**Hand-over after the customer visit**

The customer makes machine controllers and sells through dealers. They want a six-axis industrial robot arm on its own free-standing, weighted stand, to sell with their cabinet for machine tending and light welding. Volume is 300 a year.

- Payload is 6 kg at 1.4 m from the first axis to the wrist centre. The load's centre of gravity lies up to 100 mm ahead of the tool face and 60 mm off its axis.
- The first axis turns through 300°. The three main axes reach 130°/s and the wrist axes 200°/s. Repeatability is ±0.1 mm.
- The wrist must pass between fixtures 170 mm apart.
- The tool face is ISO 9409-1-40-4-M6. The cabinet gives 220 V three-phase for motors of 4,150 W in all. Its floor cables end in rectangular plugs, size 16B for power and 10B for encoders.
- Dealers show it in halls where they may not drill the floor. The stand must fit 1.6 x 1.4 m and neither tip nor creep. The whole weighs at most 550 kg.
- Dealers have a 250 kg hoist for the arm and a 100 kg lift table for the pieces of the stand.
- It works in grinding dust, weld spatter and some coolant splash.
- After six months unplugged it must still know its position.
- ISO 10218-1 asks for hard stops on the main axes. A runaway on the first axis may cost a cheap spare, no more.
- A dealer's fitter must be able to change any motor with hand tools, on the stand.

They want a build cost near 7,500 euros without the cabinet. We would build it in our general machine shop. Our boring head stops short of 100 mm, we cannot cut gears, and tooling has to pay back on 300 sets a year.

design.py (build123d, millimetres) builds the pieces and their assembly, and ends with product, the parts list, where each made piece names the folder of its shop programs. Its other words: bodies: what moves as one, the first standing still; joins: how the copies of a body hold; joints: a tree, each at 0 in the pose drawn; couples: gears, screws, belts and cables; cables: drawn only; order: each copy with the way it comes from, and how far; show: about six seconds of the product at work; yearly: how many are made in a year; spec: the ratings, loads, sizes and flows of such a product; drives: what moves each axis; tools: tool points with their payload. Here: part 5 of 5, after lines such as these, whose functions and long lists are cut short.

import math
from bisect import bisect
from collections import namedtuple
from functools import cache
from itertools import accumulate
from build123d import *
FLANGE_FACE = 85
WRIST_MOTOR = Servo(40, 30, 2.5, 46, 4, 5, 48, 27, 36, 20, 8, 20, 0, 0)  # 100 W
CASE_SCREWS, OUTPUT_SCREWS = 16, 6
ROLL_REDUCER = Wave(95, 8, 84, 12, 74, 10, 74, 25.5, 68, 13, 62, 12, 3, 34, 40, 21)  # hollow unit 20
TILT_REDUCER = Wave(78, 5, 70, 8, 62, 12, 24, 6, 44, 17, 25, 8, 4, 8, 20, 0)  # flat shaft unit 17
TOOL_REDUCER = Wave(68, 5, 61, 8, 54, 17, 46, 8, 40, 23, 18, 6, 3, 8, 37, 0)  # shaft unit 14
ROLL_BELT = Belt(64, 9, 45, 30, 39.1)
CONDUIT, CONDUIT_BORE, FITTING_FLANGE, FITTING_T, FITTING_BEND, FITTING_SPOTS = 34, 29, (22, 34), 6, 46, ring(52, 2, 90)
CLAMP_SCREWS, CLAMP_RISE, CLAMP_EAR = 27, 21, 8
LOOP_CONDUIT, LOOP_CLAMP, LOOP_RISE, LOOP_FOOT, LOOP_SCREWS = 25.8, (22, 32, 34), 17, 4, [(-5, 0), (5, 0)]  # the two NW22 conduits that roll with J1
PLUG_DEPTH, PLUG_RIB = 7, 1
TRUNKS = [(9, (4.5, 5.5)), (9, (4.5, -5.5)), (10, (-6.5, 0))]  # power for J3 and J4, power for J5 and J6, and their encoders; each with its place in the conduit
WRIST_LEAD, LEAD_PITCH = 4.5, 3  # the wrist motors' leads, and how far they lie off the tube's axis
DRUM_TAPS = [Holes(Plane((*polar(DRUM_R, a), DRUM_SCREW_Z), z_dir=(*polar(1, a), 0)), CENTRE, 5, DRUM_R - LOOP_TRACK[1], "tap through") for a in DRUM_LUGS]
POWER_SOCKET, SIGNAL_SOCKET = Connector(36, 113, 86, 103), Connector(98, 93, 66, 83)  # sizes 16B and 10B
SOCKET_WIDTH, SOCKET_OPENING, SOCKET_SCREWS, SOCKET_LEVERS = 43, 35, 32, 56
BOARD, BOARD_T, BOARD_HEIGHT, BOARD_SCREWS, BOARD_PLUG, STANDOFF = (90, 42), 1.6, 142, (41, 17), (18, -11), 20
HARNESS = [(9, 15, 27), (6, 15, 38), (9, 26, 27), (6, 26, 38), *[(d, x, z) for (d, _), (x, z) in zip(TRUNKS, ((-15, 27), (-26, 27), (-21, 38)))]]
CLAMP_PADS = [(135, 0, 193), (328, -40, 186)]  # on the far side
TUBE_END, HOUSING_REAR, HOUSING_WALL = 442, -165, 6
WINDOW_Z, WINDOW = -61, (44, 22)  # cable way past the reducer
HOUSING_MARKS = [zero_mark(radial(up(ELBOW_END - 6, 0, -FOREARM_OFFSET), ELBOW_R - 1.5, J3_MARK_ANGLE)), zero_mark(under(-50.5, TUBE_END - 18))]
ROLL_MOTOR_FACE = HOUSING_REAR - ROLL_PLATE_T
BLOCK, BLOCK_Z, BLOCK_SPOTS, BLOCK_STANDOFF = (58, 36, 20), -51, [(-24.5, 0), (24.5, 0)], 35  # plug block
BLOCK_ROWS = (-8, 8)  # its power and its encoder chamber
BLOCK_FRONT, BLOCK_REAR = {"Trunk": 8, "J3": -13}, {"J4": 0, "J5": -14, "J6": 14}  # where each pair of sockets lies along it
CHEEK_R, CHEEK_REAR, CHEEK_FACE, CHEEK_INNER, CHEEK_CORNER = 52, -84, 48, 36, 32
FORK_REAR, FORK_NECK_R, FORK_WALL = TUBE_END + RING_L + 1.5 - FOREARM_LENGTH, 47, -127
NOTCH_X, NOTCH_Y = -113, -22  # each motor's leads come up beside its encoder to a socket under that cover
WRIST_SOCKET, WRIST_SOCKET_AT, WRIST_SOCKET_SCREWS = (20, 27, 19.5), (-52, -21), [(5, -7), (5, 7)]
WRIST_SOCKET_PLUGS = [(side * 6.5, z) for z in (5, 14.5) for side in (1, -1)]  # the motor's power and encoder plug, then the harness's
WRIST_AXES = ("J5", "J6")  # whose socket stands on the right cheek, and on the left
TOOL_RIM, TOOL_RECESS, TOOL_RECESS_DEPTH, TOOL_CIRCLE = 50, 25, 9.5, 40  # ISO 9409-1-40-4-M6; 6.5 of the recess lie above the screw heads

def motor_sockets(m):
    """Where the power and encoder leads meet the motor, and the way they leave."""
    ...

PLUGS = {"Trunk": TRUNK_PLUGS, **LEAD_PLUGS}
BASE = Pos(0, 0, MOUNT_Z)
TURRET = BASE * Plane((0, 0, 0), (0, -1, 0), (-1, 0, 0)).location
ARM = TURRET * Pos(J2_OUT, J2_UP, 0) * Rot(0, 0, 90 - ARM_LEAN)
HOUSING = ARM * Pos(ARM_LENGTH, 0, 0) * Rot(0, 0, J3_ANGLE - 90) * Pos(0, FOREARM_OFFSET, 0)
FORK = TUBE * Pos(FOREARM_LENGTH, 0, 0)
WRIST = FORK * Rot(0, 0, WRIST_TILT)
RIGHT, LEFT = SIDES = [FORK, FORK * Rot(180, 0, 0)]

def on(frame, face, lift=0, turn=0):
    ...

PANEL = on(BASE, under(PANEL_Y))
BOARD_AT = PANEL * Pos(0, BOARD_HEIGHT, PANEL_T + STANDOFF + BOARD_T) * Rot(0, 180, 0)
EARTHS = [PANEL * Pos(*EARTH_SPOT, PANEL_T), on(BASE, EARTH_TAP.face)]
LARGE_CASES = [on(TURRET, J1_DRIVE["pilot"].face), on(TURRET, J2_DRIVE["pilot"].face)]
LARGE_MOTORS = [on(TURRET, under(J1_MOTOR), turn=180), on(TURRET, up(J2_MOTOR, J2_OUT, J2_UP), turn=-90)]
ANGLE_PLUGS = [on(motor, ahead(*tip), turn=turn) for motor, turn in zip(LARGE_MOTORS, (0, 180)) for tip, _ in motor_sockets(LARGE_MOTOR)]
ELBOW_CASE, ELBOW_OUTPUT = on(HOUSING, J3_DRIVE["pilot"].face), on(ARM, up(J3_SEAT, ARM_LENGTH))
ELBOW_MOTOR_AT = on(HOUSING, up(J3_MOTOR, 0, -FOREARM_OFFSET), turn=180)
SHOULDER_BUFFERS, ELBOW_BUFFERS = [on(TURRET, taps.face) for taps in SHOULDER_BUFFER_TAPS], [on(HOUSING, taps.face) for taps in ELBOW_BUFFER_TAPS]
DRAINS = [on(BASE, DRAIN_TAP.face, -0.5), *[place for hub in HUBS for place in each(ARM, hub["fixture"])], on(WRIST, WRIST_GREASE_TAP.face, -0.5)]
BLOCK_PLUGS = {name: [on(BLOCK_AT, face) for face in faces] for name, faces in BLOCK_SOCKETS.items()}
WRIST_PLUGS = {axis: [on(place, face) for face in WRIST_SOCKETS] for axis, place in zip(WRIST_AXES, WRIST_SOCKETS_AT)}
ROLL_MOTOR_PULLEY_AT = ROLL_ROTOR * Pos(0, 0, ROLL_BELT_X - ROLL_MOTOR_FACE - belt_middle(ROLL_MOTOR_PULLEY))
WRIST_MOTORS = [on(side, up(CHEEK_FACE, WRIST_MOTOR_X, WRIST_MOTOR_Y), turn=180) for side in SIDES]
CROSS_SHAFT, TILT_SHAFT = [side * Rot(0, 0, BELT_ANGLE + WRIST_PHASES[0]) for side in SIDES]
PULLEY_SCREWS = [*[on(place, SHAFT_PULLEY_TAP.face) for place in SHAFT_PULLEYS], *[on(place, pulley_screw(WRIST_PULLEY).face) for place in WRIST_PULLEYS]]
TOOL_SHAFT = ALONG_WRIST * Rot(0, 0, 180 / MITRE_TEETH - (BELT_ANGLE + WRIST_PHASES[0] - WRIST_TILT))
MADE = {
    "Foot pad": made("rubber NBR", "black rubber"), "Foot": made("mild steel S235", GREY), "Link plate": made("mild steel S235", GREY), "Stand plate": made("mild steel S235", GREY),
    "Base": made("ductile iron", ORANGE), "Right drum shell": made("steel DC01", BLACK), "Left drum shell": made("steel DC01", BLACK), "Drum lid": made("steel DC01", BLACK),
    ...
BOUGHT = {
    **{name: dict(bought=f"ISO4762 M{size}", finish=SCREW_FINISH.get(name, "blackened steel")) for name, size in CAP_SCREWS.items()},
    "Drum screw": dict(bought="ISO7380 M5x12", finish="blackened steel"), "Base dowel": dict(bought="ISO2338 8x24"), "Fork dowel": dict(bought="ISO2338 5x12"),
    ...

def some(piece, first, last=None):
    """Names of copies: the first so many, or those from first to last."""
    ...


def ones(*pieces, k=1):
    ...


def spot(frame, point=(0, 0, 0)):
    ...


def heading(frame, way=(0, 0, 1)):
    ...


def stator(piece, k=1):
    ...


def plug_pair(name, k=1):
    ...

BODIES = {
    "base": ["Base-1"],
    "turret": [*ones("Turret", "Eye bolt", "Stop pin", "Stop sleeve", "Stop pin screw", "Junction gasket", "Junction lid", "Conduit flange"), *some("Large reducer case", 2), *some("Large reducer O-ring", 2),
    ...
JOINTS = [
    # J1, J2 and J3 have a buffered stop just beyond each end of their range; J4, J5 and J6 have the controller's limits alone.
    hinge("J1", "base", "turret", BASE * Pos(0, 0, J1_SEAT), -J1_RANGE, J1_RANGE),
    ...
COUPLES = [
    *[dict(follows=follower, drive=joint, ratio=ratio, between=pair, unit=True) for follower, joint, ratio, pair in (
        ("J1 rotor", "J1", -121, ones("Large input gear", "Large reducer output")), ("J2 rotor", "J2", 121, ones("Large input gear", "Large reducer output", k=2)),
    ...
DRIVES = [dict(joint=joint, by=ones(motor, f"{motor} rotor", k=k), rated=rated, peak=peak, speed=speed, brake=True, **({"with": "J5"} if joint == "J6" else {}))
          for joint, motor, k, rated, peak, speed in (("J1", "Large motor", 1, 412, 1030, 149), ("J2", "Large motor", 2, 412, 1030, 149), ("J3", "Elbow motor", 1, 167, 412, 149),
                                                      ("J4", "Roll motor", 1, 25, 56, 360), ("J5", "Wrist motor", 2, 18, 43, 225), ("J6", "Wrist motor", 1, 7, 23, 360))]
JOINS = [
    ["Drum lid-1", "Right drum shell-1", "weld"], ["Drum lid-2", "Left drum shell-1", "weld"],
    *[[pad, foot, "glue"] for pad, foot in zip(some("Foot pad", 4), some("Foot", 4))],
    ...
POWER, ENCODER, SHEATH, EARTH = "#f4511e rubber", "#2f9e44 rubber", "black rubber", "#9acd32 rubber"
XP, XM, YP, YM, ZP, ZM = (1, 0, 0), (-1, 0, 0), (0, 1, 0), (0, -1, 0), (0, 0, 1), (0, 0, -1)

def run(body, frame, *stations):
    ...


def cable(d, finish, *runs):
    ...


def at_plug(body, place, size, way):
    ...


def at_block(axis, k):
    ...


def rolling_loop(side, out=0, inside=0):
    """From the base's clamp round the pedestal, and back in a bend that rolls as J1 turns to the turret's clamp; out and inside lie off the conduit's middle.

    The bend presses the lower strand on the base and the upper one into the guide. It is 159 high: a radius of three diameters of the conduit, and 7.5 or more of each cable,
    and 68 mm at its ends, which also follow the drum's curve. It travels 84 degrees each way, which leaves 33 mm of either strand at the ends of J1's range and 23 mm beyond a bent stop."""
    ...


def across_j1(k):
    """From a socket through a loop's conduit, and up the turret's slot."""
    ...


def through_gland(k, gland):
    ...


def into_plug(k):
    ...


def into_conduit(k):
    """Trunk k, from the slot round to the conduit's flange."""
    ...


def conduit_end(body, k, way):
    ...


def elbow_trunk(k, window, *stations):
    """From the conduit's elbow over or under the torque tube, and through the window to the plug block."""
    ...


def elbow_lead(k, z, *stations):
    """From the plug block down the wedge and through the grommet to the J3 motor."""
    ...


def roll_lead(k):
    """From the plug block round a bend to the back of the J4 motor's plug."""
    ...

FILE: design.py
def up_notch(hand, k, inner):
    """Through the notch beside a wrist motor's encoder, and round into the socket on that cheek."""
    side, (y, z) = 1 - hand, WRIST_SOCKET_PLUGS[k + 2 * (not inner)]
    x, way, axis = NOTCH_X - (0.3 if inner else 5), 1 - 2 * k, WRIST_AXES[side]
    return (run("fork", SIDES[side], *[((x, NOTCH_Y + way * LEAD_PITCH, h), ZP) for h in (CHEEK_INNER - 4, CHEEK_FACE + z - 14)], ((x + 15, WRIST_SOCKET_AT[1] + y, CHEEK_FACE + z), XP))
            + at_plug("fork", WRIST_PLUGS[axis][k + 2 * (not inner)], PLUGS[axis][k], ZM))


def wrist_lead(hand, k):
    """From the plug block through the sleeve and the torque tube, where it twists with J4, to a wrist socket."""
    y, z = (LEAD_PITCH * way for way in (1 - 2 * hand, 1 - 2 * k))
    axis = WRIST_AXES[1 - hand]
    back, row, turn = ROLL_MOTOR_FACE - BLOCK_STANDOFF - BLOCK[2] - PLUGS[axis][k].length + PLUG_DEPTH, BLOCK_Z - BLOCK_ROWS[k], z - 14
    across = BLOCK_REAR[axis]
    return (at_block(axis, k)
            + run("upper arm", HOUSING, ((back - (turn - row) / 2 - 8 * k, across + 2 * k * y, (row + turn) / 2), ZP), ((back, across + 2 * k * y, turn), XP), ((ROLL_MOTOR_FACE, y, z), XP), ((HOUSING_REAR, y, z), XP))
            + run("fork", FORK, ((FORK_WALL - 6, y, z), XP)) + up_notch(hand, k, False))


def motor_tail(hand, k):
    """A wrist motor's own lead."""
    point, _ = motor_sockets(WRIST_MOTOR)[k]
    return run("fork", WRIST_MOTORS[hand], (point, (0.5, 0, -1))) + up_notch(hand, k, True)[1:]


CLAMP_BORES = [((x + step, y, z + CLAMP_RISE), XP) for x, y, z in CLAMP_PADS for step in (-12, 12)]
CABLES = [
    # J1's two leads are cut too short to reach J2's motor, so the two large motors cannot be mixed up.
    cable(HARNESS[0][0], POWER, across_j1(0), through_gland(0, 3),
          run("turret", BASE, ((72, 108, 380), (1, 0, -0.1)), ((164, 56, 304), (0.45, -1, -0.5)), ((180, -40, 288), (-0.7, -1, 0))), into_plug(2)),
    cable(HARNESS[1][0], ENCODER, across_j1(1), through_gland(1, 2),
          run("turret", BASE, ((50, 124, 408), (1, 0.2, 0.8)), ((112, 102, 462), (0.1, -0.45, 1))), into_plug(1)),
    cable(HARNESS[2][0], POWER, across_j1(2), through_gland(2, 1),
          run("turret", BASE, ((76, 150, 388), (1, 0.2, 0.25)), ((112, 122, 408), (0, -1, 0.3))), into_plug(0)),
    cable(HARNESS[3][0], ENCODER, across_j1(3), through_gland(3, 0),
          run("turret", BASE, ((34, 162, 374), (0.7, 0.7, 0)), ((136, 130, 338), (0.7, -0.7, -0.4)), ((200, 10, 304), (0.35, -1, -0.1))), into_plug(3)),
    *[cable(TRUNKS[k][0], finish, across_j1(4 + k), into_conduit(k)) for k, finish in enumerate((POWER, POWER, ENCODER))],
    # The conduit slides in its two guides: it has 1,280 mm in its two loops, and the far ends of J2 and J3 take 600 and 670 at a radius of 100.
    cable(CONDUIT, "black plastic", conduit_end("turret", 0, 1), run("turret", TURRET, ((-112, 268, 222), (0.25, -0.2, 1)), ((6, 255, 330), (1, 0.15, 0))),
          run("lower arm", ARM, ((-29, 2, 252), (1, -0.1, -0.5)), *CLAMP_BORES),
          run("upper arm", HOUSING, ((-54, -274, 194), (0.6, 0.8, 0.1)), ((107, -183, 155), (0.8, 0.55, -0.2)), ((151, -70, 128), (-0.35, 0.9, -0.2))), conduit_end("upper arm", 1, -1)),
    elbow_trunk(0, (5, WINDOW_Z + 4.5), ((-5, -29, 8), (-0.1, -0.1, -1)), ((-36, -18, -48), (-0.75, 0.4, -0.45))),
    elbow_trunk(1, (-4.5, WINDOW_Z + 4.5), ((-17, -29, 8), (-0.15, -0.15, -1)), ((-46, -23, -40), (-0.75, 0.3, -0.55))),
    elbow_trunk(2, (14, WINDOW_Z - 3.5), ((-12, 29, 8), (-0.15, 0.15, -1)), ((-42, 23, -50), (-0.75, -0.25, -0.55))),
    elbow_lead(0, WINDOW_Z + 3.5, ((-62, -42, -36), (0.1, -1, 0.3)), ((-102, -102, -32), (-0.2, -1, 0))),
    elbow_lead(1, WINDOW_Z - 3.5, ((-55, -42, -42), (0.1, -1, 0.3)), ((-92, -100, -32), (-0.2, -1, 0))),
    cable(6, POWER, roll_lead(0)),
    cable(5, ENCODER, roll_lead(1)),
    *[cable(WRIST_LEAD, finish, lead(hand, k)) for lead in (wrist_lead, motor_tail) for hand in (0, 1) for k, finish in enumerate((POWER, ENCODER))],
    cable(3, SHEATH, run("base", BOARD_AT, ((*BOARD_PLUG, BOARD_T), ZP)), run("base", PANEL, ((-BOARD_PLUG[0], SIGNAL_SOCKET.height + SOCKET_OPENING / 2 - 2, 9), YM))),
    cable(3.5, EARTH, run("base", EARTHS[0], ((0, -14, 2.6), YM)), run("base", PANEL, ((4 - POWER_SOCKET.opening / 2, POWER_SOCKET.height + 4, 10), XP))),
    # The base's earth lead has its own service loop.
    cable(3.5, EARTH, run("base", EARTHS[1], ((0, -14, 2.6), YM)),
          run("base", PANEL, ((55, 102, 26), YP), ((46, 115, 18), (-1, 0, -0.9)), ((37, 102, 10), YM), ((35, POWER_SOCKET.height + SOCKET_OPENING / 2 - 2, 10), YM))),
    *[cable(LOOP_CONDUIT, "black plastic", rolling_loop(side)) for side in (1, -1)],
]

# ---------------------------------------------------------------- order of assembly


def put(names, frame=None, way=ZP, travel=60):
    """Copies that come in along way, given in a link's frame."""
    names = [names] if isinstance(names, str) else names
    return {"put": names, **({"from": heading(frame, way), "travel": travel} if frame else {})}


def group(name, frame, way, travel, *steps):
    """Steps that are done aside, and the step that brings their result in."""
    return [{"group": name, "steps": flat(steps)}, put(f"@{name}", frame, way, travel)]


def flat(steps):
    return [s for step in steps for s in (step if isinstance(step, list) else [step])]


def gearbox(piece):
    return ones(f"{piece} reducer case", f"{piece} reducer output", f"{piece} reducer input")


def whole(motor, k=1):
    return [*stator(motor, k), f"{motor} rotor-{k}"]


def races(piece, k=1):
    return ones(f"{piece} outer ring", f"{piece} inner ring", k=k)


def fit_cycloid(joint, piece, frame, k, first):
    return [put(f"{piece} case diamond pin-{k}", frame, ZP, 70),
            *group(f"{joint} reducer", frame, ZP, 70, put(ones(f"{piece} reducer case", f"{piece} reducer output", k=k)), put(f"{piece} reducer O-ring-{k}", frame, ZM, 45)),
            put(some(f"{piece} case screw", first, first + CASE_SCREWS - 1), frame, ZP, 70)]


def fit_motor(joint, piece, frame, k):
    """The input gear is bolted to the motor's shaft, and goes in with it."""
    axis = int(joint[1])
    return [put(some("Grease plug", 2 * axis - 1, 2 * axis), frame, ZM, 90), put(f"{piece} motor O-ring-{k}", frame, ZM, 90),
            *group(f"{joint} motor", frame, ZM, 190, put(whole(f"{piece} motor", k)), put(f"{piece} input gear-{k}", frame, ZP, 50), put(f"Input gear screw-{axis}", frame, ZP, 60)),
            put(some(f"{piece} motor screw", 4 * k - 3, 4 * k), frame, ZM, 260)]


def fit_each(piece, places, travel, first=1):
    """Copies that come in along their own axes."""
    return [put(f"{piece}-{k}", place, ZP, travel) for k, place in enumerate(places, first)]


def fit_earth(k):
    return [put(f"Earth {piece}-{k}", EARTHS[k - 1]) for piece in ("washer", "tag", "screw")]


def plug_in(name, place):
    """A plug on the block's front comes in from the side."""
    return {"put": [name], "path": [[(PLUG_DEPTH + 2) * c for c in heading(place)], [60 * c for c in heading(HOUSING, ZM)]]}


def fit_drum(hand, k, way):
    """Each half comes in sideways over the base's screws, once the harness is laid, and drops onto its lugs."""
    return [{"group": f"{hand} drum", "steps": [put(f"{hand} drum shell-1"), put(f"Drum lid-{k}", BASE)]}, {"put": [f"@{hand} drum"], "path": [[0, 0, 8], [170 * way, 0, 0]]}]


def fit_wrist_drive(k):
    """The loose belt is hung on the motor's pulley, and slides over the shaft's as the motor goes in."""
    side = SIDES[k - 1]
    return [put(f"Wrist shaft pulley-{k}", side, ZP, 25), put(f"Wrist pulley set screw-{k}", PULLEY_SCREWS[k - 1], ZP, 8),
            *group(f"wrist motor {k}", side, ZP, 130, put(f"Wrist motor plate-{k}"), put(whole("Wrist motor", k), side, ZM, 30), put(some("Wrist motor screw", 2 * k - 1, 2 * k), side, ZM, 110),
                   put(f"Wrist pulley-{k}", side, ZP, 25), put(f"Wrist pulley set screw-{k + 2}", PULLEY_SCREWS[k + 1], ZP, 8), put(f"Wrist belt-{k}", side, ZP, 20)),
            put(some("Wrist plate screw", 3 * k - 2, 3 * k), side, ZP, 30)]


def close_wrist(k):
    side, axis = SIDES[k - 1], WRIST_AXES[k - 1]
    return [put(f"{axis} wrist socket-1", side, ZP, 30), put(some("Wrist socket screw", 2 * k - 1, 2 * k), side, ZP, 30), put(plug_pair(axis, 2) + plug_pair(axis, 3), side, XM, 12),
            put(f"Wrist gasket-{k}", side, ZP, 30), put(f"Wrist cover-{k}", side, ZP, 40), put(some("Wrist cover screw", 6 * k - 5, 6 * k), side, ZP, 40)]


# The looms come with their contacts crimped, are threaded from the motors toward the base, and are latched into their plugs; the covers close last.
ORDER = flat([
    put(some("Foot pad", 4)), put(some("Foot", 4), BASE), put(some("Link plate", 4), BASE), put(some("Link screw", 8), BASE), put("Stand plate-1", BASE), put(some("Plate screw", 8), BASE), put(ones("Base dowel", "Base diamond pin"), BASE),
    group("pedestal", BASE, ZP, 40,
          put("Base-1"), put("Stop block-1", BASE, ZP, 100), put("Stop block screw-1", BASE, XP), fit_each("Drain screw", DRAINS[:1], 30),
          put(some("Loop clamp", 2), BASE, ZP, 180), put(some("Loop clamp screw", 4), BASE, ZP, 180), put("Loop shelf-1", BASE), put(some("Loop shelf screw", 2), BASE),
          put(ones("Large output O-ring", "Inner output O-ring"), BASE),
          group("turret", BASE, ZP, 60, put("Turret-1"), fit_cycloid("J1", "Large", LARGE_CASES[0], 1, 1), fit_cycloid("J2", "Large", LARGE_CASES[1], 2, CASE_SCREWS + 1),
                put("Stop pin-1", BASE, ZM), put("Stop pin screw-1", TURRET), put("Stop sleeve-1", BASE, ZM), fit_each("Shoulder buffer", SHOULDER_BUFFERS, 25),
                put(some("Loop clamp", 3, 4), BASE, ZM), put(some("Loop clamp screw", 5, 8), BASE, ZM), put("Loop guide-1", BASE, ZM), put(some("Loop guide screw", 5), BASE, ZM)),
          put(some("Large output screw", 6), BASE, ZM, 220)),
    put(some("Base screw", 4), BASE),
    fit_motor("J1", "Large", LARGE_MOTORS[0], 1), fit_motor("J2", "Large", LARGE_MOTORS[1], 2), put("Eye bolt-1", BASE),
    put("Trunk grommet-1", TURRET), put("Conduit flange-1", TURRET), put(some("Conduit fitting screw", 2), TURRET),
    put(plug_pair("Large motor"), ANGLE_PLUGS[0], ZP, 12), put(plug_pair("Large motor", 2), ANGLE_PLUGS[2], ZP, 12),
    group("lower arm", ARM, ZP, 60, put("Lower arm-1"), put(["Large output O-ring-2", "Elbow output O-ring-1", *some("Inner output O-ring", 2, 3)], ARM, ZM), put(some("Drain screw", 2, 7), ARM, ZP, 80)),
    put(some("Large output screw", 7, 12), ARM, ZP, 110), put("Shoulder gasket-1", ARM), put("Shoulder cap-1", ARM), put(some("Hub cap screw", 4), ARM),
    group("upper arm", ARM, ZM, 60,
          put("Elbow housing-1"), put("Trunk grommet-2", HOUSING), {"put": ["Lead grommet-1"], "path": [[30 * c for c in heading(HOUSING, XP)], [80 * c for c in heading(HOUSING, ZM)]]},
          fit_each("Elbow buffer", ELBOW_BUFFERS, 20), fit_each("Zero pin", [on(HOUSING, HOUSING_MARKS[0].face)], 20),
          fit_cycloid("J3", "Elbow", ELBOW_CASE, 1, 1), fit_motor("J3", "Elbow", ELBOW_MOTOR_AT, 1),
          group("roll shaft", HOUSING, XM, 660, put(gearbox("Roll")),
                group("torque tube", HOUSING, XP, 100, put("Tube flange-1"), put("Torque tube-1", HOUSING, XP), put("Tube nose-1", HOUSING, XP), put("Cable sleeve-1", HOUSING, XM)),
                put(some("Tube flange screw", ROLL_REDUCER.out_count), HOUSING, XP, 560), put("Roll pulley-1", HOUSING, XM), put(some("Roll pulley screw", 6), HOUSING, XM)),
          put(some("Roll case screw", ROLL_REDUCER.count), HOUSING, XM, 90), put(races("Front bearing"), HOUSING, XP),
          group("roll ring", HOUSING, XP, 50, put("Roll ring-1"), put("Roll seal-1", HOUSING, XP)), put(some("Roll ring screw", 6), HOUSING, XP),
          group("roll motor", HOUSING, XM, 60, put("Roll motor plate-1"), put("Wrist grommet-1", HOUSING, XM), put(whole("Roll motor"), HOUSING, XM), put(some("Roll motor screw", 4), HOUSING, XM, 170),
                put("Roll motor pulley-1", HOUSING, XP), put("Roll pulley set screw-1", ROLL_MOTOR_PULLEY_AT, YP, 10),
                {"put": ["Roll belt-1"], "path": [[ROLL_BELT.centres * c for c in heading(HOUSING)], [30 * c for c in heading(HOUSING, XP)]]},
                put(some("Block standoff", 2), HOUSING, XM), put("Plug block-1", HOUSING, XM), put(some("Plug block screw", 2), HOUSING, XM)),
          put(some("Roll plate screw", 4), HOUSING, XM, 160), put(some("Cover post", 4), HOUSING, XM)),
    put(some("Elbow output screw", 6), ARM, ZP, 80), put("Elbow gasket-1", ARM), put("Elbow cap-1", ARM), put(some("Hub cap screw", 5, 8), ARM),
    put("Conduit elbow-1", ARM), put(some("Conduit fitting screw", 3, 4), ARM, ZP, 90), put(some("Conduit guide", 2), ARM), put(some("Conduit guide screw", 4), ARM),
    put("Fork dowel-1", FORK, XP), put("Fork-1", FORK, XP), put(some("Fork screw", 6), FORK, XP, 110), put("Wrist grommet-2", FORK, XP, 110), put("Hole plug-1", FORK, XP),
    group("wrist body", WRIST, XP, 130, put("Wrist body-1"), fit_each("Drain screw", DRAINS[-1:], 20, len(DRAINS))),
    put(gearbox("Tilt"), LEFT), put(some("Tilt case screw", TILT_REDUCER.count), LEFT), put(some("Tilt output screw", TILT_REDUCER.out_count), RIGHT, ZP, 110),
    # The first small bearing is pressed up to the cross shaft's collar on the bench; the second goes in by both its rings, with the shaft's end on the anvil.
    group("trunnion", RIGHT, ZP, 70, put("Trunnion-1"), put(races("Cheek bearing"), RIGHT, ZM), group("cross shaft", RIGHT, ZM, 60, put("Cross shaft-1"), put(races("Shaft bearing"), RIGHT)),
          put(races("Shaft bearing", 2), RIGHT), put("Pulley spacer-1", RIGHT), put("Mitre gear-1", RIGHT, ZM), put("Mitre set screw-1", CROSS_SHAFT, XP, 10)),
    put(some("Trunnion screw", 4), RIGHT),
    group("tool reducer", WRIST, XP, 70, put(gearbox("Tool")), put("Mitre shim-1", WRIST, XM), put("Mitre gear-2", WRIST, XM), put("Mitre set screw-2", TOOL_SHAFT, XP, 10)),
    put(some("Tool case screw", TOOL_REDUCER.count), WRIST, XP), put("Output dowel-1", WRIST, XP), put("Tool flange-1", WRIST, XP), put(some("Tool flange screw", 6), WRIST, XP),
    fit_wrist_drive(1), fit_wrist_drive(2), close_wrist(1), close_wrist(2),
    [plug_in(plug, place) for name in BLOCK_FRONT for plug, place in zip(plug_pair(name), BLOCK_PLUGS[name])], put([plug for name in BLOCK_REAR for plug in plug_pair(name)], HOUSING, XM, 120),
    put("Rear gasket-1", HOUSING, XM, 200), put("Rear cover-1", HOUSING, XM, 210), put(some("Rear cover screw", 4), HOUSING, XM),
    put("Junction gasket-1", BASE, ZP, 30), put("Junction lid-1", BASE, ZP, 30), put(some("Junction lid screw", 4), BASE, ZP, 30), put(some("Cable gland", 4), BASE, ZP, 20),
    put("Harness bulkhead-1", BASE, YP, 170), fit_earth(2), put("Connector gasket-1", BASE, YP),
    group("connector plate", BASE, YP, 120,
          put("Connector plate-1"), put(ones("Power socket", "Encoder socket"), BASE, YP), put(some("Socket screw", 8), BASE, YP), fit_earth(1),
          put(some("Standoff", 4), BASE, YM), put("Battery board-1", BASE, YM), put(some("Board screw", 4), BASE, YM)),
    put(some("Connector plate screw", 6), BASE, YP), put("Hatch gasket-1", BASE, YP), put("Battery hatch-1", BASE, YP), put(some("Hatch screw", 4), BASE, YP),
    fit_drum("Right", 1, 1), fit_drum("Left", 2, -1), fit_each("Drum screw", [on(BASE, taps.face) for taps in DRUM_TAPS], 20),
])

product = {
    "name": "Six-axis industrial robot arm, 6 kg, 1.4 m",
    "yearly": 300,
    "pieces": {**{name: dict(folder=name.lower().replace(" ", "_"), **entry) for name, entry in MADE.items()}, **BOUGHT},
    "bodies": BODIES,
    "joins": JOINS,
    "joints": JOINTS,
    "couples": COUPLES,
    "drives": DRIVES,
    "tools": [{"on": "Tool flange-1", "at": spot(WRIST, (FLANGE_FACE, 0, 0)), "payload_kg": 6}],
    # Rails, all from the controller's cabinet, whose two-channel stop relay cuts the drives and lets the brakes close:
    #   motors, 220 V three-phase, one servo drive each with overload trip, by the power socket (16 A pins): J1 and J2 6 A rated, 18 A peak, on two pins a phase and an orange cable each
    #     (4 x 1.5 mm2); J3 4 A, 12 A peak, and J4 1.6 A, 4.8 A peak, on one orange trunk (0.75 mm2) to the plug block and an orange lead each from there, J3's by a 13 A plug;
    #     J5 and J6 1 A, 3 A peak, on the other orange trunk, an orange lead each and a wrist socket
    #   the drives' current limits hold each joint to its peak torque: J1 and J2 13.3 A, J3 7.1 A, J4 2.7 A (75 N in its belt), J5 2.4 A, J6 2 A; J4's overload trip is set to 1.2 A, its 25 N m
    #   brakes, 24 V, 3 A in all, one relay output each: a pair in each motor's orange cable
    #   encoders, 5 V, 1 A in all, RS-485 to each drive, by the encoder socket: J1 and J2 on their own green cables, J3 to J6 on the green trunk and a green lead each
    #   encoder back-up, 3.6 V, under 1 mA, from the battery board's lithium cell: the black lead to the encoder socket, then a pair in each green cable
    #   earth: the power socket's earth pins, a yellow-green lead each to the earth screws of the connector plate and of the base, and a core in each orange cable to its motor's
    #     frame and casting; the base's screws, dowels and lugs are masked from paint, and bond the stand and the drum
    # The three trunks run unbroken through the arm's black conduit, and are drawn only outside it
    "cables": CABLES,
    "order": ORDER,
    "show": [
        {"move": {"J1": -50, "J2": -25, "J3": -15, "J4": -6, "J5": 0, "J6": 90}, "seconds": 1.2},
        {"move": {"J2": -45, "J3": -20, "J5": 26}, "seconds": 0.8},
        {"move": {"J1": 35, "J2": 15, "J3": -10, "J4": 90, "J5": 110, "J6": -270}, "seconds": 1.6},
        {"move": {"J1": 120, "J2": -40, "J3": -22, "J4": -6, "J5": 23, "J6": -90}, "seconds": 1.4},
        {"move": {"J1": 0, "J2": 0, "J3": 0, "J4": 0, "J5": 0, "J6": 0}, "seconds": 1.5},
    ],
    "spec": {"grams": 481000, "volts": 220, "watts": 4150, "mates": [["Tool flange-1", f"PCD {TOOL_CIRCLE}"]]},
}
